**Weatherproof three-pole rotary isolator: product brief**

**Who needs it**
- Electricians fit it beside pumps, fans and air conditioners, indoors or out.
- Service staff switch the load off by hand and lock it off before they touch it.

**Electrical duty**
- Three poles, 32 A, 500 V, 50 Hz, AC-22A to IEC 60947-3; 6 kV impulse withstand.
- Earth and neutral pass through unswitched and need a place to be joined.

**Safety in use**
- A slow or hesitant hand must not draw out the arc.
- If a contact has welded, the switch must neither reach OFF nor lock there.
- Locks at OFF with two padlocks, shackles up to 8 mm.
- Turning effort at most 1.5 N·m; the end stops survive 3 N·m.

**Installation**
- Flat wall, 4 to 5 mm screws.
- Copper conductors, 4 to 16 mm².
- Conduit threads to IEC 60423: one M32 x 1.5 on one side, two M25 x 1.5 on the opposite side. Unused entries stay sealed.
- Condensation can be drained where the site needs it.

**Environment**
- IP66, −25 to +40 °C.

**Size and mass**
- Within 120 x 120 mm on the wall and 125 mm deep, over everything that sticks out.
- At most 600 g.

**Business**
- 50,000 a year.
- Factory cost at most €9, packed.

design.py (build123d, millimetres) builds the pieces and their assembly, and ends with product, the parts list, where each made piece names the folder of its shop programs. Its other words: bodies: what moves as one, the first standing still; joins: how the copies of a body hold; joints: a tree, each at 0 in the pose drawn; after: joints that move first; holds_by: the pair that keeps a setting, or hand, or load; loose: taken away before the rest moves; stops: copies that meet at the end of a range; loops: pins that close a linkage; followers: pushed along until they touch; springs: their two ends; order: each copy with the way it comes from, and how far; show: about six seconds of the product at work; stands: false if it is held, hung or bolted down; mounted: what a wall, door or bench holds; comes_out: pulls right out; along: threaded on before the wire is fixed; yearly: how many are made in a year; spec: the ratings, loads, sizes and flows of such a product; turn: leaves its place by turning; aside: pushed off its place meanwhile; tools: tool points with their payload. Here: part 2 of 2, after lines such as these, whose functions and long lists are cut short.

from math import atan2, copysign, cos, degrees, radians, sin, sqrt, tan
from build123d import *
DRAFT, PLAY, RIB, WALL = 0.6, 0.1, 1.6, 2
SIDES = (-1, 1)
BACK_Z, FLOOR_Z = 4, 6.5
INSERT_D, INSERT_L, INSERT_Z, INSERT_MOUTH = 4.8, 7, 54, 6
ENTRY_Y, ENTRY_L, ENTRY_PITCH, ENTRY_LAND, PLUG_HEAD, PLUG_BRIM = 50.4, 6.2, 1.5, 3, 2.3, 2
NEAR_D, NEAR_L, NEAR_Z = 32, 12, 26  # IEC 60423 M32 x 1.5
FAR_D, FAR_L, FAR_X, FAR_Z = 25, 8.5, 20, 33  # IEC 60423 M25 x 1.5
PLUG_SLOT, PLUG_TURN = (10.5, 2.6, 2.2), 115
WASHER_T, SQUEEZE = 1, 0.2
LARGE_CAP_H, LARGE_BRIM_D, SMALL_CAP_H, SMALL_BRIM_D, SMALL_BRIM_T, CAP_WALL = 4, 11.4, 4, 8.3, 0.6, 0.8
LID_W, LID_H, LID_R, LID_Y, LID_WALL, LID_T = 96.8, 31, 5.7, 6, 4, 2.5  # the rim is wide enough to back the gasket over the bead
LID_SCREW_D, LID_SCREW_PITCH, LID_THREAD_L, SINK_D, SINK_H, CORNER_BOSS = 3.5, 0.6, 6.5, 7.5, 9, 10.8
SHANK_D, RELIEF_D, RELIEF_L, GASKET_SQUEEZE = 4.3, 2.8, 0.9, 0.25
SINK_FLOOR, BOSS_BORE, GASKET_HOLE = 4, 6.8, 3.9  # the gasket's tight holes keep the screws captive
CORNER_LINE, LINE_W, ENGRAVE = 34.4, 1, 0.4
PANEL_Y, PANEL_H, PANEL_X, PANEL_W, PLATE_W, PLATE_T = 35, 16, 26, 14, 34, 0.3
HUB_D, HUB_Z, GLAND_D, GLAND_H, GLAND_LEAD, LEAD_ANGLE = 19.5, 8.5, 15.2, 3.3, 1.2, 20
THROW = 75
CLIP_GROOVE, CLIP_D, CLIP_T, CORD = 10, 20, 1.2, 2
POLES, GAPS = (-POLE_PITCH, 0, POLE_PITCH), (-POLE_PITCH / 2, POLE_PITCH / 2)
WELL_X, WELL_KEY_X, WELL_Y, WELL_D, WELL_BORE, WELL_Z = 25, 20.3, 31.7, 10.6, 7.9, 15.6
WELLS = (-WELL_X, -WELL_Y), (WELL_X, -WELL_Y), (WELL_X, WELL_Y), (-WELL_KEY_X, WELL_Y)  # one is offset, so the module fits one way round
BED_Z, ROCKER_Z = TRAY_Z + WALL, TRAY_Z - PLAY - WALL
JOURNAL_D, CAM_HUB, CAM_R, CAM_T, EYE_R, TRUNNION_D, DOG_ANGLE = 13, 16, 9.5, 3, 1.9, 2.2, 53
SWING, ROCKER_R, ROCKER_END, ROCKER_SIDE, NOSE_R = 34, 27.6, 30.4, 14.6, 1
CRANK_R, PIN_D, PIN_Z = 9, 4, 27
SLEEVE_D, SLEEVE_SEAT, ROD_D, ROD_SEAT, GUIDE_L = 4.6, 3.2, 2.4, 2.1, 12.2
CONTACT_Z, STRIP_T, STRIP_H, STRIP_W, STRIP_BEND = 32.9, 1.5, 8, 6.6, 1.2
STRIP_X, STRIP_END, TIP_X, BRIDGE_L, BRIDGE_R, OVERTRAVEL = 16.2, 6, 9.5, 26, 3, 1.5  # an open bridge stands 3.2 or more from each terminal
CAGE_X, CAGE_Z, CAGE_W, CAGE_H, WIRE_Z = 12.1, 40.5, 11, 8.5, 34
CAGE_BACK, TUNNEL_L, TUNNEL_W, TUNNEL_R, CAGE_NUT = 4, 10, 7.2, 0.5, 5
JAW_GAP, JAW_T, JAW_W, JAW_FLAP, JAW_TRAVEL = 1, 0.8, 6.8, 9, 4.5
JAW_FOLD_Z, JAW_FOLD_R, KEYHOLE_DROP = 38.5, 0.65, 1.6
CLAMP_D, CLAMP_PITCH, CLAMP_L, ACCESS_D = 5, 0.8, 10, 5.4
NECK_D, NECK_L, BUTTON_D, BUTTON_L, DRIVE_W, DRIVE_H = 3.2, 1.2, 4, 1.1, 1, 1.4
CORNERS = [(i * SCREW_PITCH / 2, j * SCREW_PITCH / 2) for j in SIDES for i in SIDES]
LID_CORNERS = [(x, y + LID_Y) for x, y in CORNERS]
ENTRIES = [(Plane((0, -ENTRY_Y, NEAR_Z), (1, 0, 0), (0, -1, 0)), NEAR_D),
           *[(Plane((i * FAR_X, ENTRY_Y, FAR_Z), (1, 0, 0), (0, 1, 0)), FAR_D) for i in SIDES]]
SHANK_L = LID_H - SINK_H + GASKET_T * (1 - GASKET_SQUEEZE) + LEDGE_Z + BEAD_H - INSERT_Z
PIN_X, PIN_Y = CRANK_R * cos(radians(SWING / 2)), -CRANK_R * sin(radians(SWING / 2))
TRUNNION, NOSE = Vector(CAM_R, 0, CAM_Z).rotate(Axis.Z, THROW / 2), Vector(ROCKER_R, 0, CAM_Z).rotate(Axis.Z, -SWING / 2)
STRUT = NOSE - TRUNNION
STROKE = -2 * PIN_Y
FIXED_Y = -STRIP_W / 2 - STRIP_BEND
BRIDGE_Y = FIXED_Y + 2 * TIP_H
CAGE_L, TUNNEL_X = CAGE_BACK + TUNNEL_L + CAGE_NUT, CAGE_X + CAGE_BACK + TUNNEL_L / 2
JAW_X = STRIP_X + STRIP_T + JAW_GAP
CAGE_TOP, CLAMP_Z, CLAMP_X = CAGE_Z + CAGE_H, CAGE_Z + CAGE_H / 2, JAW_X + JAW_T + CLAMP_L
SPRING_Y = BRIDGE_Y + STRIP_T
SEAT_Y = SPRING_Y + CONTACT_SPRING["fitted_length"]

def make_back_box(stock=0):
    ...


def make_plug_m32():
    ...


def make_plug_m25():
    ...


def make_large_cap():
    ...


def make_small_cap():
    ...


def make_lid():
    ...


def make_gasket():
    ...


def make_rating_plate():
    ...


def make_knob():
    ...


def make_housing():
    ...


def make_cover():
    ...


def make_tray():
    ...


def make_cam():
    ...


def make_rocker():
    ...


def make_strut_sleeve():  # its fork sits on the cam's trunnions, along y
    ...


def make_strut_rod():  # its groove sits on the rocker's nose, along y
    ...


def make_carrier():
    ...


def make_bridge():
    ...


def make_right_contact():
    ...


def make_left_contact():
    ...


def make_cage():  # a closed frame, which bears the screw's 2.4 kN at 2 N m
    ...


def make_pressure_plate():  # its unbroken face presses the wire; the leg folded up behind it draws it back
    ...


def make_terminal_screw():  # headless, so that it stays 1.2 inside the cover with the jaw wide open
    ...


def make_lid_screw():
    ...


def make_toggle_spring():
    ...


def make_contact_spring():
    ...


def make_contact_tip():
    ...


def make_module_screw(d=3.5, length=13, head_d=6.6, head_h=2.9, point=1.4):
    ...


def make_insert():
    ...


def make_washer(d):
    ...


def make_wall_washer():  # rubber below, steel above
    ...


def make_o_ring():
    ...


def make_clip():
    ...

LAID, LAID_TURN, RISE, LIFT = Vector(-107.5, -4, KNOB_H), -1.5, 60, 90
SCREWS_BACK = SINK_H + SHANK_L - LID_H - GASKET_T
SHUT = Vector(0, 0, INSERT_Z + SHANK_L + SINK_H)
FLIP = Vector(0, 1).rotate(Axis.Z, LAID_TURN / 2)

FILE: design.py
CARRY = FLIP * FLIP.dot(SHUT - LAID) + Vector(0, 0, RISE)
LID = Pos(LAID) * Rot(0, 0, LAID_TURN) * Pos(0, -LID_Y)
TERMINALS = [LID * Pos(0, y) * Rot(0, 0, turn) for y in POLES for turn in (180, 0)]
SEATS = [plane.location for plane, d in ENTRIES]
PLUGGED = Pos(0, 0, WASHER_T * (1 - SQUEEZE)) * Rot(0, 0, PLUG_TURN)
ALONG_Y, ALONG_X, OVER = Rot(-90, 0, 0), Rot(0, 90, 0), Rot(180, 0, 0)
STRUTS = [LID * Rot(0, 0, turn) * Pos(TRUNNION) * Rot(0, 0, degrees(atan2(STRUT.Y, STRUT.X))) * ALONG_X * Rot(0, 0, 90) for turn in (180, 0)]
LARGE_CAPS = [Pos(21, -1, FLOOR_Z + LARGE_CAP_H) * OVER, Pos(12, -8.5, FLOOR_Z), Pos(23, -12.5, FLOOR_Z), Pos(14, -20.5, FLOOR_Z)]
SMALL_CAPS = [Pos(x, y, FLOOR_Z) for x, y in ((4, -15), (4, -24), (10, -30.6), (10, 3))]
WALL_WASHERS = [Pos(x, 12, FLOOR_Z) for x in (-6, 5, 16, 27)]

if __name__ == "__main__":
    insert, tip, cage, plate, clamp = make_insert(), make_contact_tip(), make_cage(), make_pressure_plate(), make_terminal_screw()
    lid_screw, module_screw = make_lid_screw(), make_module_screw()
    assembly = Compound(children=[
        Location() * make_back_box(),  # Back box-1
        *[Pos(x, y, INSERT_Z) * insert for x, y in CORNERS],  # Insert
        SEATS[0] * make_washer(NEAR_D),  # Sealing washer M32-1
        SEATS[0] * PLUGGED * make_plug_m32(),  # Entry plug M32-1
        *[seat * make_washer(FAR_D) for seat in SEATS[1:]],  # Sealing washer M25
        *[seat * PLUGGED * make_plug_m25() for seat in SEATS[1:]],  # Entry plug M25
        *[place * make_large_cap() for place in LARGE_CAPS],  # Large cap
        *[place * make_small_cap() for place in SMALL_CAPS],  # Small cap
        *[place * make_wall_washer() for place in WALL_WASHERS],  # Wall washer
        LID * make_lid(),  # Lid-1
        LID * make_gasket(),  # Gasket-1
        LID * Pos(0, LID_Y + PANEL_Y, ENGRAVE - PLATE_T) * make_rating_plate(),  # Rating plate-1
        *[LID * Pos(x, y, SINK_H - SCREWS_BACK) * OVER * lid_screw for x, y in LID_CORNERS],  # Lid screw
        LID * Rot(0, 0, THROW / 2) * make_knob(),  # Knob-1
        LID * Pos(0, 0, WALL + GLAND_H - CORD / 2) * make_o_ring(),  # Stem O-ring-1
        LID * Pos(0, 0, HUB_Z + 2 * PLAY) * make_clip(),  # Stem clip-1
        LID * make_housing(),  # Module housing-1
        *[LID * Pos(x, y, WELL_Z) * module_screw for x, y in WELLS],  # Module screw
        LID * Rot(0, 0, THROW / 2) * make_cam(),  # Drive cam-1
        LID * Rot(0, 0, -SWING / 2) * make_rocker(),  # Rocker-1
        *[place * make_strut_sleeve() for place in STRUTS],  # Strut sleeve
        *[place * Pos(0, 0, STRUT.length) * OVER * make_strut_rod() for place in STRUTS],  # Strut rod
        *[place * Pos(0, 0, SLEEVE_SEAT) * make_toggle_spring() for place in STRUTS],  # Toggle spring
        LID * make_tray(),  # Contact tray-1
        LID * make_carrier(),  # Contact carrier-1
        *[LID * Pos(0, y + BRIDGE_Y, CONTACT_Z) * ALONG_Y * make_bridge() for y in POLES],  # Contact bridge
        *[LID * Pos(0, y + SPRING_Y, CONTACT_Z) * ALONG_Y * make_contact_spring() for y in POLES],  # Contact spring
        *[LID * Pos(i * TIP_X, y + BRIDGE_Y, CONTACT_Z) * ALONG_Y * OVER * tip for y in POLES for i in SIDES],  # Moving tip
        *[LID * Pos(i * TIP_X, y + FIXED_Y, CONTACT_Z) * ALONG_Y * tip for y in POLES for i in SIDES],  # Fixed tip
        *[LID * Pos(0, y) * make_left_contact() for y in POLES],  # Left contact
        *[LID * Pos(0, y) * make_right_contact() for y in POLES],  # Right contact
        *[place * cage for place in TERMINALS],  # Terminal cage
        *[place * plate for place in TERMINALS],  # Pressure plate
        *[place * Pos(CLAMP_X, 0, CLAMP_Z) * ALONG_X * clamp for place in TERMINALS],  # Terminal screw
        LID * make_cover(),  # Module cover-1
    ])


def point(x, y, z, frame=LID):
    return [round(v, 3) for v in (frame * Pos(x, y, z)).position]


def way(x, y, z, frame=LID):
    return [round(v, 3) for v in (frame * Pos(x, y, z)).position - frame.position]


def copies(name, count):
    return [f"{name}-{n + 1}" for n in range(count)]


def made(folder, material, finish, **more):
    return {"folder": folder, "material": material, "finish": finish, **more}


def thread(male, d, pitch, start, end):
    return {"male": male, "d": d, "pitch": pitch, "from": list(start), "to": list(end)}


def put(names, source, travel=45):
    return {"put": names, "from": source, "travel": travel}


GREY, WHITE = "#d9d9dc plastic", "#eeeee6 plastic"
REAR, FRONT, OPEN, CLOSE, UP = way(0, 0, 1), way(0, 0, -1), way(0, 1, 0), way(0, -1, 0), [0, 0, 1]
EACH_POLE, EACH_STRUT, EACH_TERMINAL, EACH_CORNER = (list(enumerate(items, 1)) for items in (POLES, STRUTS, TERMINALS, LID_CORNERS))
SCREWED_DOWN, JAW_RANGE, IN_LINE = 360 * SCREWS_BACK / LID_SCREW_PITCH, [-JAW_GAP, JAW_TRAVEL], (THROW + SWING) / 2
# The tips are ordered one size above the stock 6 x 1.5 rivet, which is good for 25 A only.
TIP = {"bought": "silver contact rivet 7 x 1.5, shank 3.5 x 3, 32 A", "material": "copper", "finish": "silver", "grams": 0.75}

product = {
    "name": "Weatherproof three-pole rotary isolator",
    "yearly": 50000,
    "pieces": {
        "Back box": made("back_box", "PC V0", GREY, threads=[thread(False, d, ENTRY_PITCH, plane.origin, plane.offset(-ENTRY_L).origin) for plane, d in ENTRIES]),
        "Entry plug M32": made("plug_m32", "PC V0", GREY, threads=[thread(True, NEAR_D, ENTRY_PITCH, (0, 0, 0), (0, 0, -NEAR_L))]),
        "Entry plug M25": made("plug_m25", "PC V0", GREY, threads=[thread(True, FAR_D, ENTRY_PITCH, (0, 0, 0), (0, 0, -FAR_L))]),
        "Large cap": made("large_cap", "PP", GREY),
        "Small cap": made("small_cap", "PP", GREY),
        "Lid": made("lid", "PC V0", GREY),
        "Gasket": made("gasket", "silicone", "#d3dae2 rubber"),
        "Rating plate": made("rating_plate", "PET", "#e2e0d6 plastic"),
        "Knob": made("knob", "PC V0", "#434c51 plastic"),
        "Module housing": made("housing", "PA6-GF30 V0", WHITE),
        "Module cover": made("cover", "PA6-GF30 V0", WHITE),
        "Contact tray": made("tray", "PA6-GF30 V0", WHITE),
        "Drive cam": made("drive_cam", "PBT-GF30 V0", "white plastic"),
        "Rocker": made("rocker", "PA6-GF30 V0", WHITE),
        "Strut sleeve": made("strut_sleeve", "acetal (POM)", "white plastic"),
        "Strut rod": made("strut_rod", "acetal (POM)", "white plastic"),
        "Toggle spring": made("toggle_spring", "stainless steel 304", "stainless steel"),
        "Contact carrier": made("carrier", "PA6-GF30 V0", "black plastic"),
        "Contact bridge": made("bridge", "copper ETP", "copper"),
        "Contact spring": made("contact_spring", "stainless steel 304", "stainless steel"),
        "Left contact": made("left_contact", "brass C260", "brass"),
        "Right contact": made("right_contact", "brass C260", "brass"),
        "Terminal cage": made("cage", "brass C360", "brass", threads=[thread(False, CLAMP_D, CLAMP_PITCH, (CAGE_X + CAGE_L, 0, CLAMP_Z), (CAGE_X + CAGE_L - CAGE_NUT, 0, CLAMP_Z))]),
        "Pressure plate": made("pressure_plate", "brass C260", "brass"),
        "Terminal screw": made("terminal_screw", "bolt steel 23MnB4", "zinc steel", threads=[thread(True, CLAMP_D, CLAMP_PITCH, (0, 0, 0), (0, 0, BUTTON_L + NECK_L - CLAMP_L))]),
        "Lid screw": made("lid_screw", "stainless steel 304", "stainless steel", threads=[thread(True, LID_SCREW_D, LID_SCREW_PITCH, (0, 0, -SHANK_L - RELIEF_L), (0, 0, -SHANK_L - LID_THREAD_L))]),
        "Fixed tip": TIP,
        "Moving tip": TIP,
        "Insert": {"bought": "knurled brass heat-set insert M3.5 x 7", "material": "brass", "finish": "brass", "grams": 0.5, "threads": [thread(False, LID_SCREW_D, LID_SCREW_PITCH, (0, 0, 0), (0, 0, -INSERT_L))]},
        "Module screw": {"bought": "TAPPING 3.5x13"},
        "Stem O-ring": {"bought": "ORING 12x2"},
        "Stem clip": {"bought": "DIN6799 10"},
        "Wall washer": {"bought": "EPDM-faced stainless washer 9.5 x 2, hole 5.2 in the steel and 3 in the rubber", "material": "stainless steel 304", "finish": "stainless steel", "grams": 0.5},
        "Sealing washer M32": {"bought": "EPDM entry thread sealing washer M32 x 1", "material": "rubber EPDM", "finish": "grey rubber", "grams": 0.2},
        "Sealing washer M25": {"bought": "EPDM entry thread sealing washer M25 x 1", "material": "rubber EPDM", "finish": "grey rubber", "grams": 0.2},
    },
    "bodies": {
        "box": ["Back box-1"],
        "lid": ["Lid-1", "Gasket-1", "Rating plate-1", "Stem O-ring-1", "Module housing-1", "Contact tray-1", "Module cover-1", *copies("Module screw", 4),
                *copies("Fixed tip", 6), *copies("Left contact", 3), *copies("Right contact", 3), *copies("Terminal cage", 6)],
        "knob": ["Knob-1", "Stem clip-1", "Drive cam-1"],
        "rocker": ["Rocker-1"],
        "carrier": ["Contact carrier-1", *copies("Contact spring", 3)],
        **{f"sleeve {n}": [f"Strut sleeve-{n}", f"Toggle spring-{n}"] for n, place in EACH_STRUT},
        **{f"rod {n}": [f"Strut rod-{n}"] for n, place in EACH_STRUT},
        **{f"bridge {n}": [f"Contact bridge-{n}", f"Moving tip-{2 * n - 1}", f"Moving tip-{2 * n}"] for n, y in EACH_POLE},
        **{f"terminal screw {n}": [f"Terminal screw-{n}"] for n, place in EACH_TERMINAL},
        **{f"plate {n}": [f"Pressure plate-{n}"] for n, place in EACH_TERMINAL},
        **{f"lid screw {n}": [f"Lid screw-{n}"] for n, corner in EACH_CORNER},
    },
    "joins": [
        *[[name, "Back box-1", "press"] for name in copies("Insert", 4)],  # the knurls are melted in
        *[[name, "Back box-1", "rests"] for name in copies("Large cap", 4) + copies("Small cap", 4) + copies("Wall washer", 4)],
        ["Rating plate-1", "Lid-1", "glue"],
        ["Gasket-1", "Lid-1", "press"],  # its lip is stretched on by hand
        ["Module cover-1", "Module housing-1", "snap"],
        *[[f"Moving tip-{n}", f"Contact bridge-{(n + 1) // 2}", "stake"] for n, place in EACH_TERMINAL],
        *[[f"Fixed tip-{n}", f"{'Left' if n % 2 else 'Right'} contact-{(n + 1) // 2}", "stake"] for n, place in EACH_TERMINAL],
    ],
    "joints": [
        {"name": "lid", "type": "turn-slide", "on": "box", "moves": "lid", "at": list((LAID + SHUT - CARRY) / 2), "axis": list(CARRY.normalized()), "about": list(FLIP),
         "range": {"slide": [0, LIFT], "turn": [0, 180]}, "after": {"lid.slide": LIFT}, "loose": True},
        # with the lid off its screws slide in the gasket; with it on they run 6.5 into the inserts' threads
        *[{"name": f"lid screw {n}", "type": "turn-slide", "on": "lid", "moves": f"lid screw {n}", "at": point(*corner, SINK_H + SINK_FLOOR / 2), "axis": REAR,
           "range": {"slide": [-SHANK_L - LID_THREAD_L, SCREWS_BACK], "turn": [0, SCREWED_DOWN]}, "after": {"lid.slide": LIFT},
           "comes_out": True, "holds_by": ["Gasket-1", f"Lid screw-{n}"]} for n, corner in EACH_CORNER],
        *[{"name": f"terminal screw {n}", "type": "screw", "on": "lid", "moves": f"terminal screw {n}", "at": point(CAGE_X + CAGE_L - CAGE_NUT / 2, 0, CLAMP_Z, place), "axis": way(1, 0, 0, place),
           "pitch": CLAMP_PITCH, "range": [360 * x / CLAMP_PITCH for x in JAW_RANGE]} for n, place in EACH_TERMINAL],
        *[{"name": f"plate {n}", "type": "slide", "on": "lid", "moves": f"plate {n}", "at": point(JAW_X, 0, CLAMP_Z, place), "axis": way(1, 0, 0, place),
           "range": JAW_RANGE} for n, place in EACH_TERMINAL],
        {"name": "knob", "type": "hinge", "on": "lid", "moves": "knob", "at": point(0, 0, HUB_Z), "axis": FRONT, "range": [0, THROW], "after": {"rocker": SWING}},
        {"name": "rocker", "type": "hinge", "on": "lid", "moves": "rocker", "at": point(0, 0, ROCKER_Z + 1), "axis": REAR, "range": [0, SWING], "after": {"knob": IN_LINE - 3}},
        {"name": "carrier", "type": "slide", "on": "lid", "moves": "carrier", "at": point(0, 0, PIN_Z), "axis": OPEN, "range": [0, STROKE]},
        *[{"name": f"sleeve {n}", "type": "hinge", "on": "knob", "moves": f"sleeve {n}", "at": point(0, 0, 0, place), "axis": REAR} for n, place in EACH_STRUT],
        *[{"name": f"rod {n}", "type": "slide", "on": f"sleeve {n}", "moves": f"rod {n}", "at": point(0, 0, GUIDE_L, place), "axis": way(0, 0, -1, place),
           "range": [0, STRUT.length - ROCKER_R + CAM_R]} for n, place in EACH_STRUT],
        *[{"name": f"bridge {n}", "type": "slide", "on": "carrier", "moves": f"bridge {n}", "at": point(0, y + BRIDGE_Y, CONTACT_Z), "axis": CLOSE, "range": [0, OVERTRAVEL]} for n, y in EACH_POLE],
    ],
    "stops": [*[{"joint": "knob", "at": angle, "between": ["Knob-1", "Lid-1"]} for angle in (0, THROW)],
              *[{"joint": "rocker", "at": angle, "between": ["Rocker-1", "Module housing-1"]} for angle in (0, SWING)]],
    "loops": [{"type": "slot", "between": ["carrier", "rocker"], "at": point(PIN_X, PIN_Y, PIN_Z - 1), "axis": REAR, "along": way(1, 0, 0)},
              *[{"between": [f"rod {n}", "rocker"], "at": point(0, 0, STRUT.length, place), "axis": REAR} for n, place in EACH_STRUT],
              *[{"type": "slot", "between": [f"plate {n}", f"terminal screw {n}"], "at": point(JAW_X + 1.5 * JAW_T + 2 * JAW_FOLD_R, 0, CLAMP_Z, place),
                 "axis": way(1, 0, 0, place), "along": REAR} for n, place in EACH_TERMINAL]],
    "followers": [
        *[{"joint": f"bridge {n}", "between": [f"Moving tip-{2 * n}", f"Fixed tip-{2 * n}"], "toward": 1} for n, y in EACH_POLE],
    ],
    "springs": [
        *[{"copy": f"Toggle spring-{n}", "from": [f"sleeve {n}", point(0, 0, SLEEVE_SEAT, place)],
           "to": [f"rod {n}", point(0, 0, STRUT.length - ROD_SEAT, place)]} for n, place in EACH_STRUT],
        *[{"copy": f"Contact spring-{n}", "from": [f"bridge {n}", point(0, y + SPRING_Y, CONTACT_Z)], "to": ["carrier", point(0, y + SEAT_Y, CONTACT_Z)]} for n, y in EACH_POLE],
    ],
    "order": [
        {"put": ["Back box-1"]},
        put(copies("Insert", 4), UP),
        put(["Sealing washer M32-1"], [0, -1, 0]), put(["Entry plug M32-1"], [0, -1, 0]),
        put(copies("Sealing washer M25", 2), [0, 1, 0]), put(copies("Entry plug M25", 2), [0, 1, 0]),
        put(copies("Large cap", 4) + copies("Small cap", 4) + copies("Wall washer", 4), UP, 70),
        *[{"group": f"bridge {n}", "steps": [{"put": [f"Contact bridge-{n}"]}, put([f"Moving tip-{2 * n - 1}", f"Moving tip-{2 * n}"], CLOSE), put([f"Contact spring-{n}"], OPEN)]} for n, y in EACH_POLE],
        *[{"group": f"contact {n}", "steps": [{"put": [f"{'Left' if n % 2 else 'Right'} contact-{(n + 1) // 2}"]}, put([f"Fixed tip-{n}"], OPEN)]} for n, place in EACH_TERMINAL],
        *[{"group": f"terminal {n}", "steps": [{"put": [f"Terminal cage-{n}"]}, put([f"Pressure plate-{n}"], REAR),
           {**put([f"Terminal screw-{n}"], way(1, 0, 0, place)), "aside": {f"Pressure plate-{n}": [0, 0, KEYHOLE_DROP]}}]} for n, place in EACH_TERMINAL],
        {"group": "toggle", "steps": [{"put": ["Drive cam-1"]}, *[put([f"{name}-{n}"], way(0, 0, 1, place)) for n, place in EACH_STRUT
                                                                 for name in ("Strut sleeve", "Toggle spring", "Strut rod")], put(["Rocker-1"], REAR)]},
        {"group": "knob", "steps": [{"put": ["Knob-1"]}, put(["Stem O-ring-1"], REAR)]},
        {"group": "module", "steps": [{"put": ["Module housing-1"]}, *[put(names, REAR) for names in (
            ["@toggle"], ["Contact tray-1"], ["Contact carrier-1"],
            [f"@contact {n}" for n, place in EACH_TERMINAL], [f"@bridge {n}" for n, y in EACH_POLE],
            [f"@terminal {n}" for n, place in EACH_TERMINAL], ["Module cover-1"])]]},
        {"group": "lid", "steps": [
            {"put": ["Lid-1"]}, put(["Rating plate-1"], FRONT), put(["@knob"], FRONT), put(["Stem clip-1"], way(-1, 0, 0), 15),
            put(["Gasket-1"], REAR), put(["@module"], REAR), put(copies("Module screw", 4), REAR), put(copies("Lid screw", 4), FRONT)]},
        put(["@lid"], UP),
    ],
    "show": [{"move": {"lid.slide": LIFT}, "seconds": 0.5}, {"move": {"lid.turn": 180}, "seconds": 0.8}, {"move": {"lid.slide": CARRY.length}, "seconds": 0.5},
             {"move": {f"lid screw {n}.{move}": to for n, corner in EACH_CORNER for move, to in (("slide", SCREWS_BACK), ("turn", SCREWED_DOWN))}, "seconds": 0.5},
             *[{"move": {"knob": knob, "rocker": rocker}, "seconds": seconds} for knob, rocker, seconds in (
                 (IN_LINE - 3, 0, 1.2), (IN_LINE, SWING, 0.1), (THROW, SWING, 0.5), (THROW - IN_LINE, SWING, 1.2), (THROW - IN_LINE - 3, 0, 0.1), (0, 0, 0.5))]],
    "stands": False,
    "mounted": ["Back box-1"],
    "spec": {"volts": 500, "amps": 32, "hz": 50, "ka": 1, "bil_kv": 6, "watts_lost": 3.6, "ip": 66, "grams": 518,
             "mates": [*[["Back box-1", f"gland hole M{d}", list(plane.origin), list(plane.z_dir)] for plane, d in ENTRIES],  # tapped, not plain holes
                       ["Entry plug M32-1", "gland M32"], *[[name, "gland M25"] for name in copies("Entry plug M25", 2)]],
             "swap": {"pull": UP, "grip": "Lid-1", "release": "lid screws", "live": False, "tools": True},
             "loads": [{"joint": "knob", "newton_metres": 3}],
             "work": [{"drive": "knob", "by": "hand", "out": "carrier", "travel": 5, "newtons": 18}]},  # through the toggle springs, which throw the rocker
}
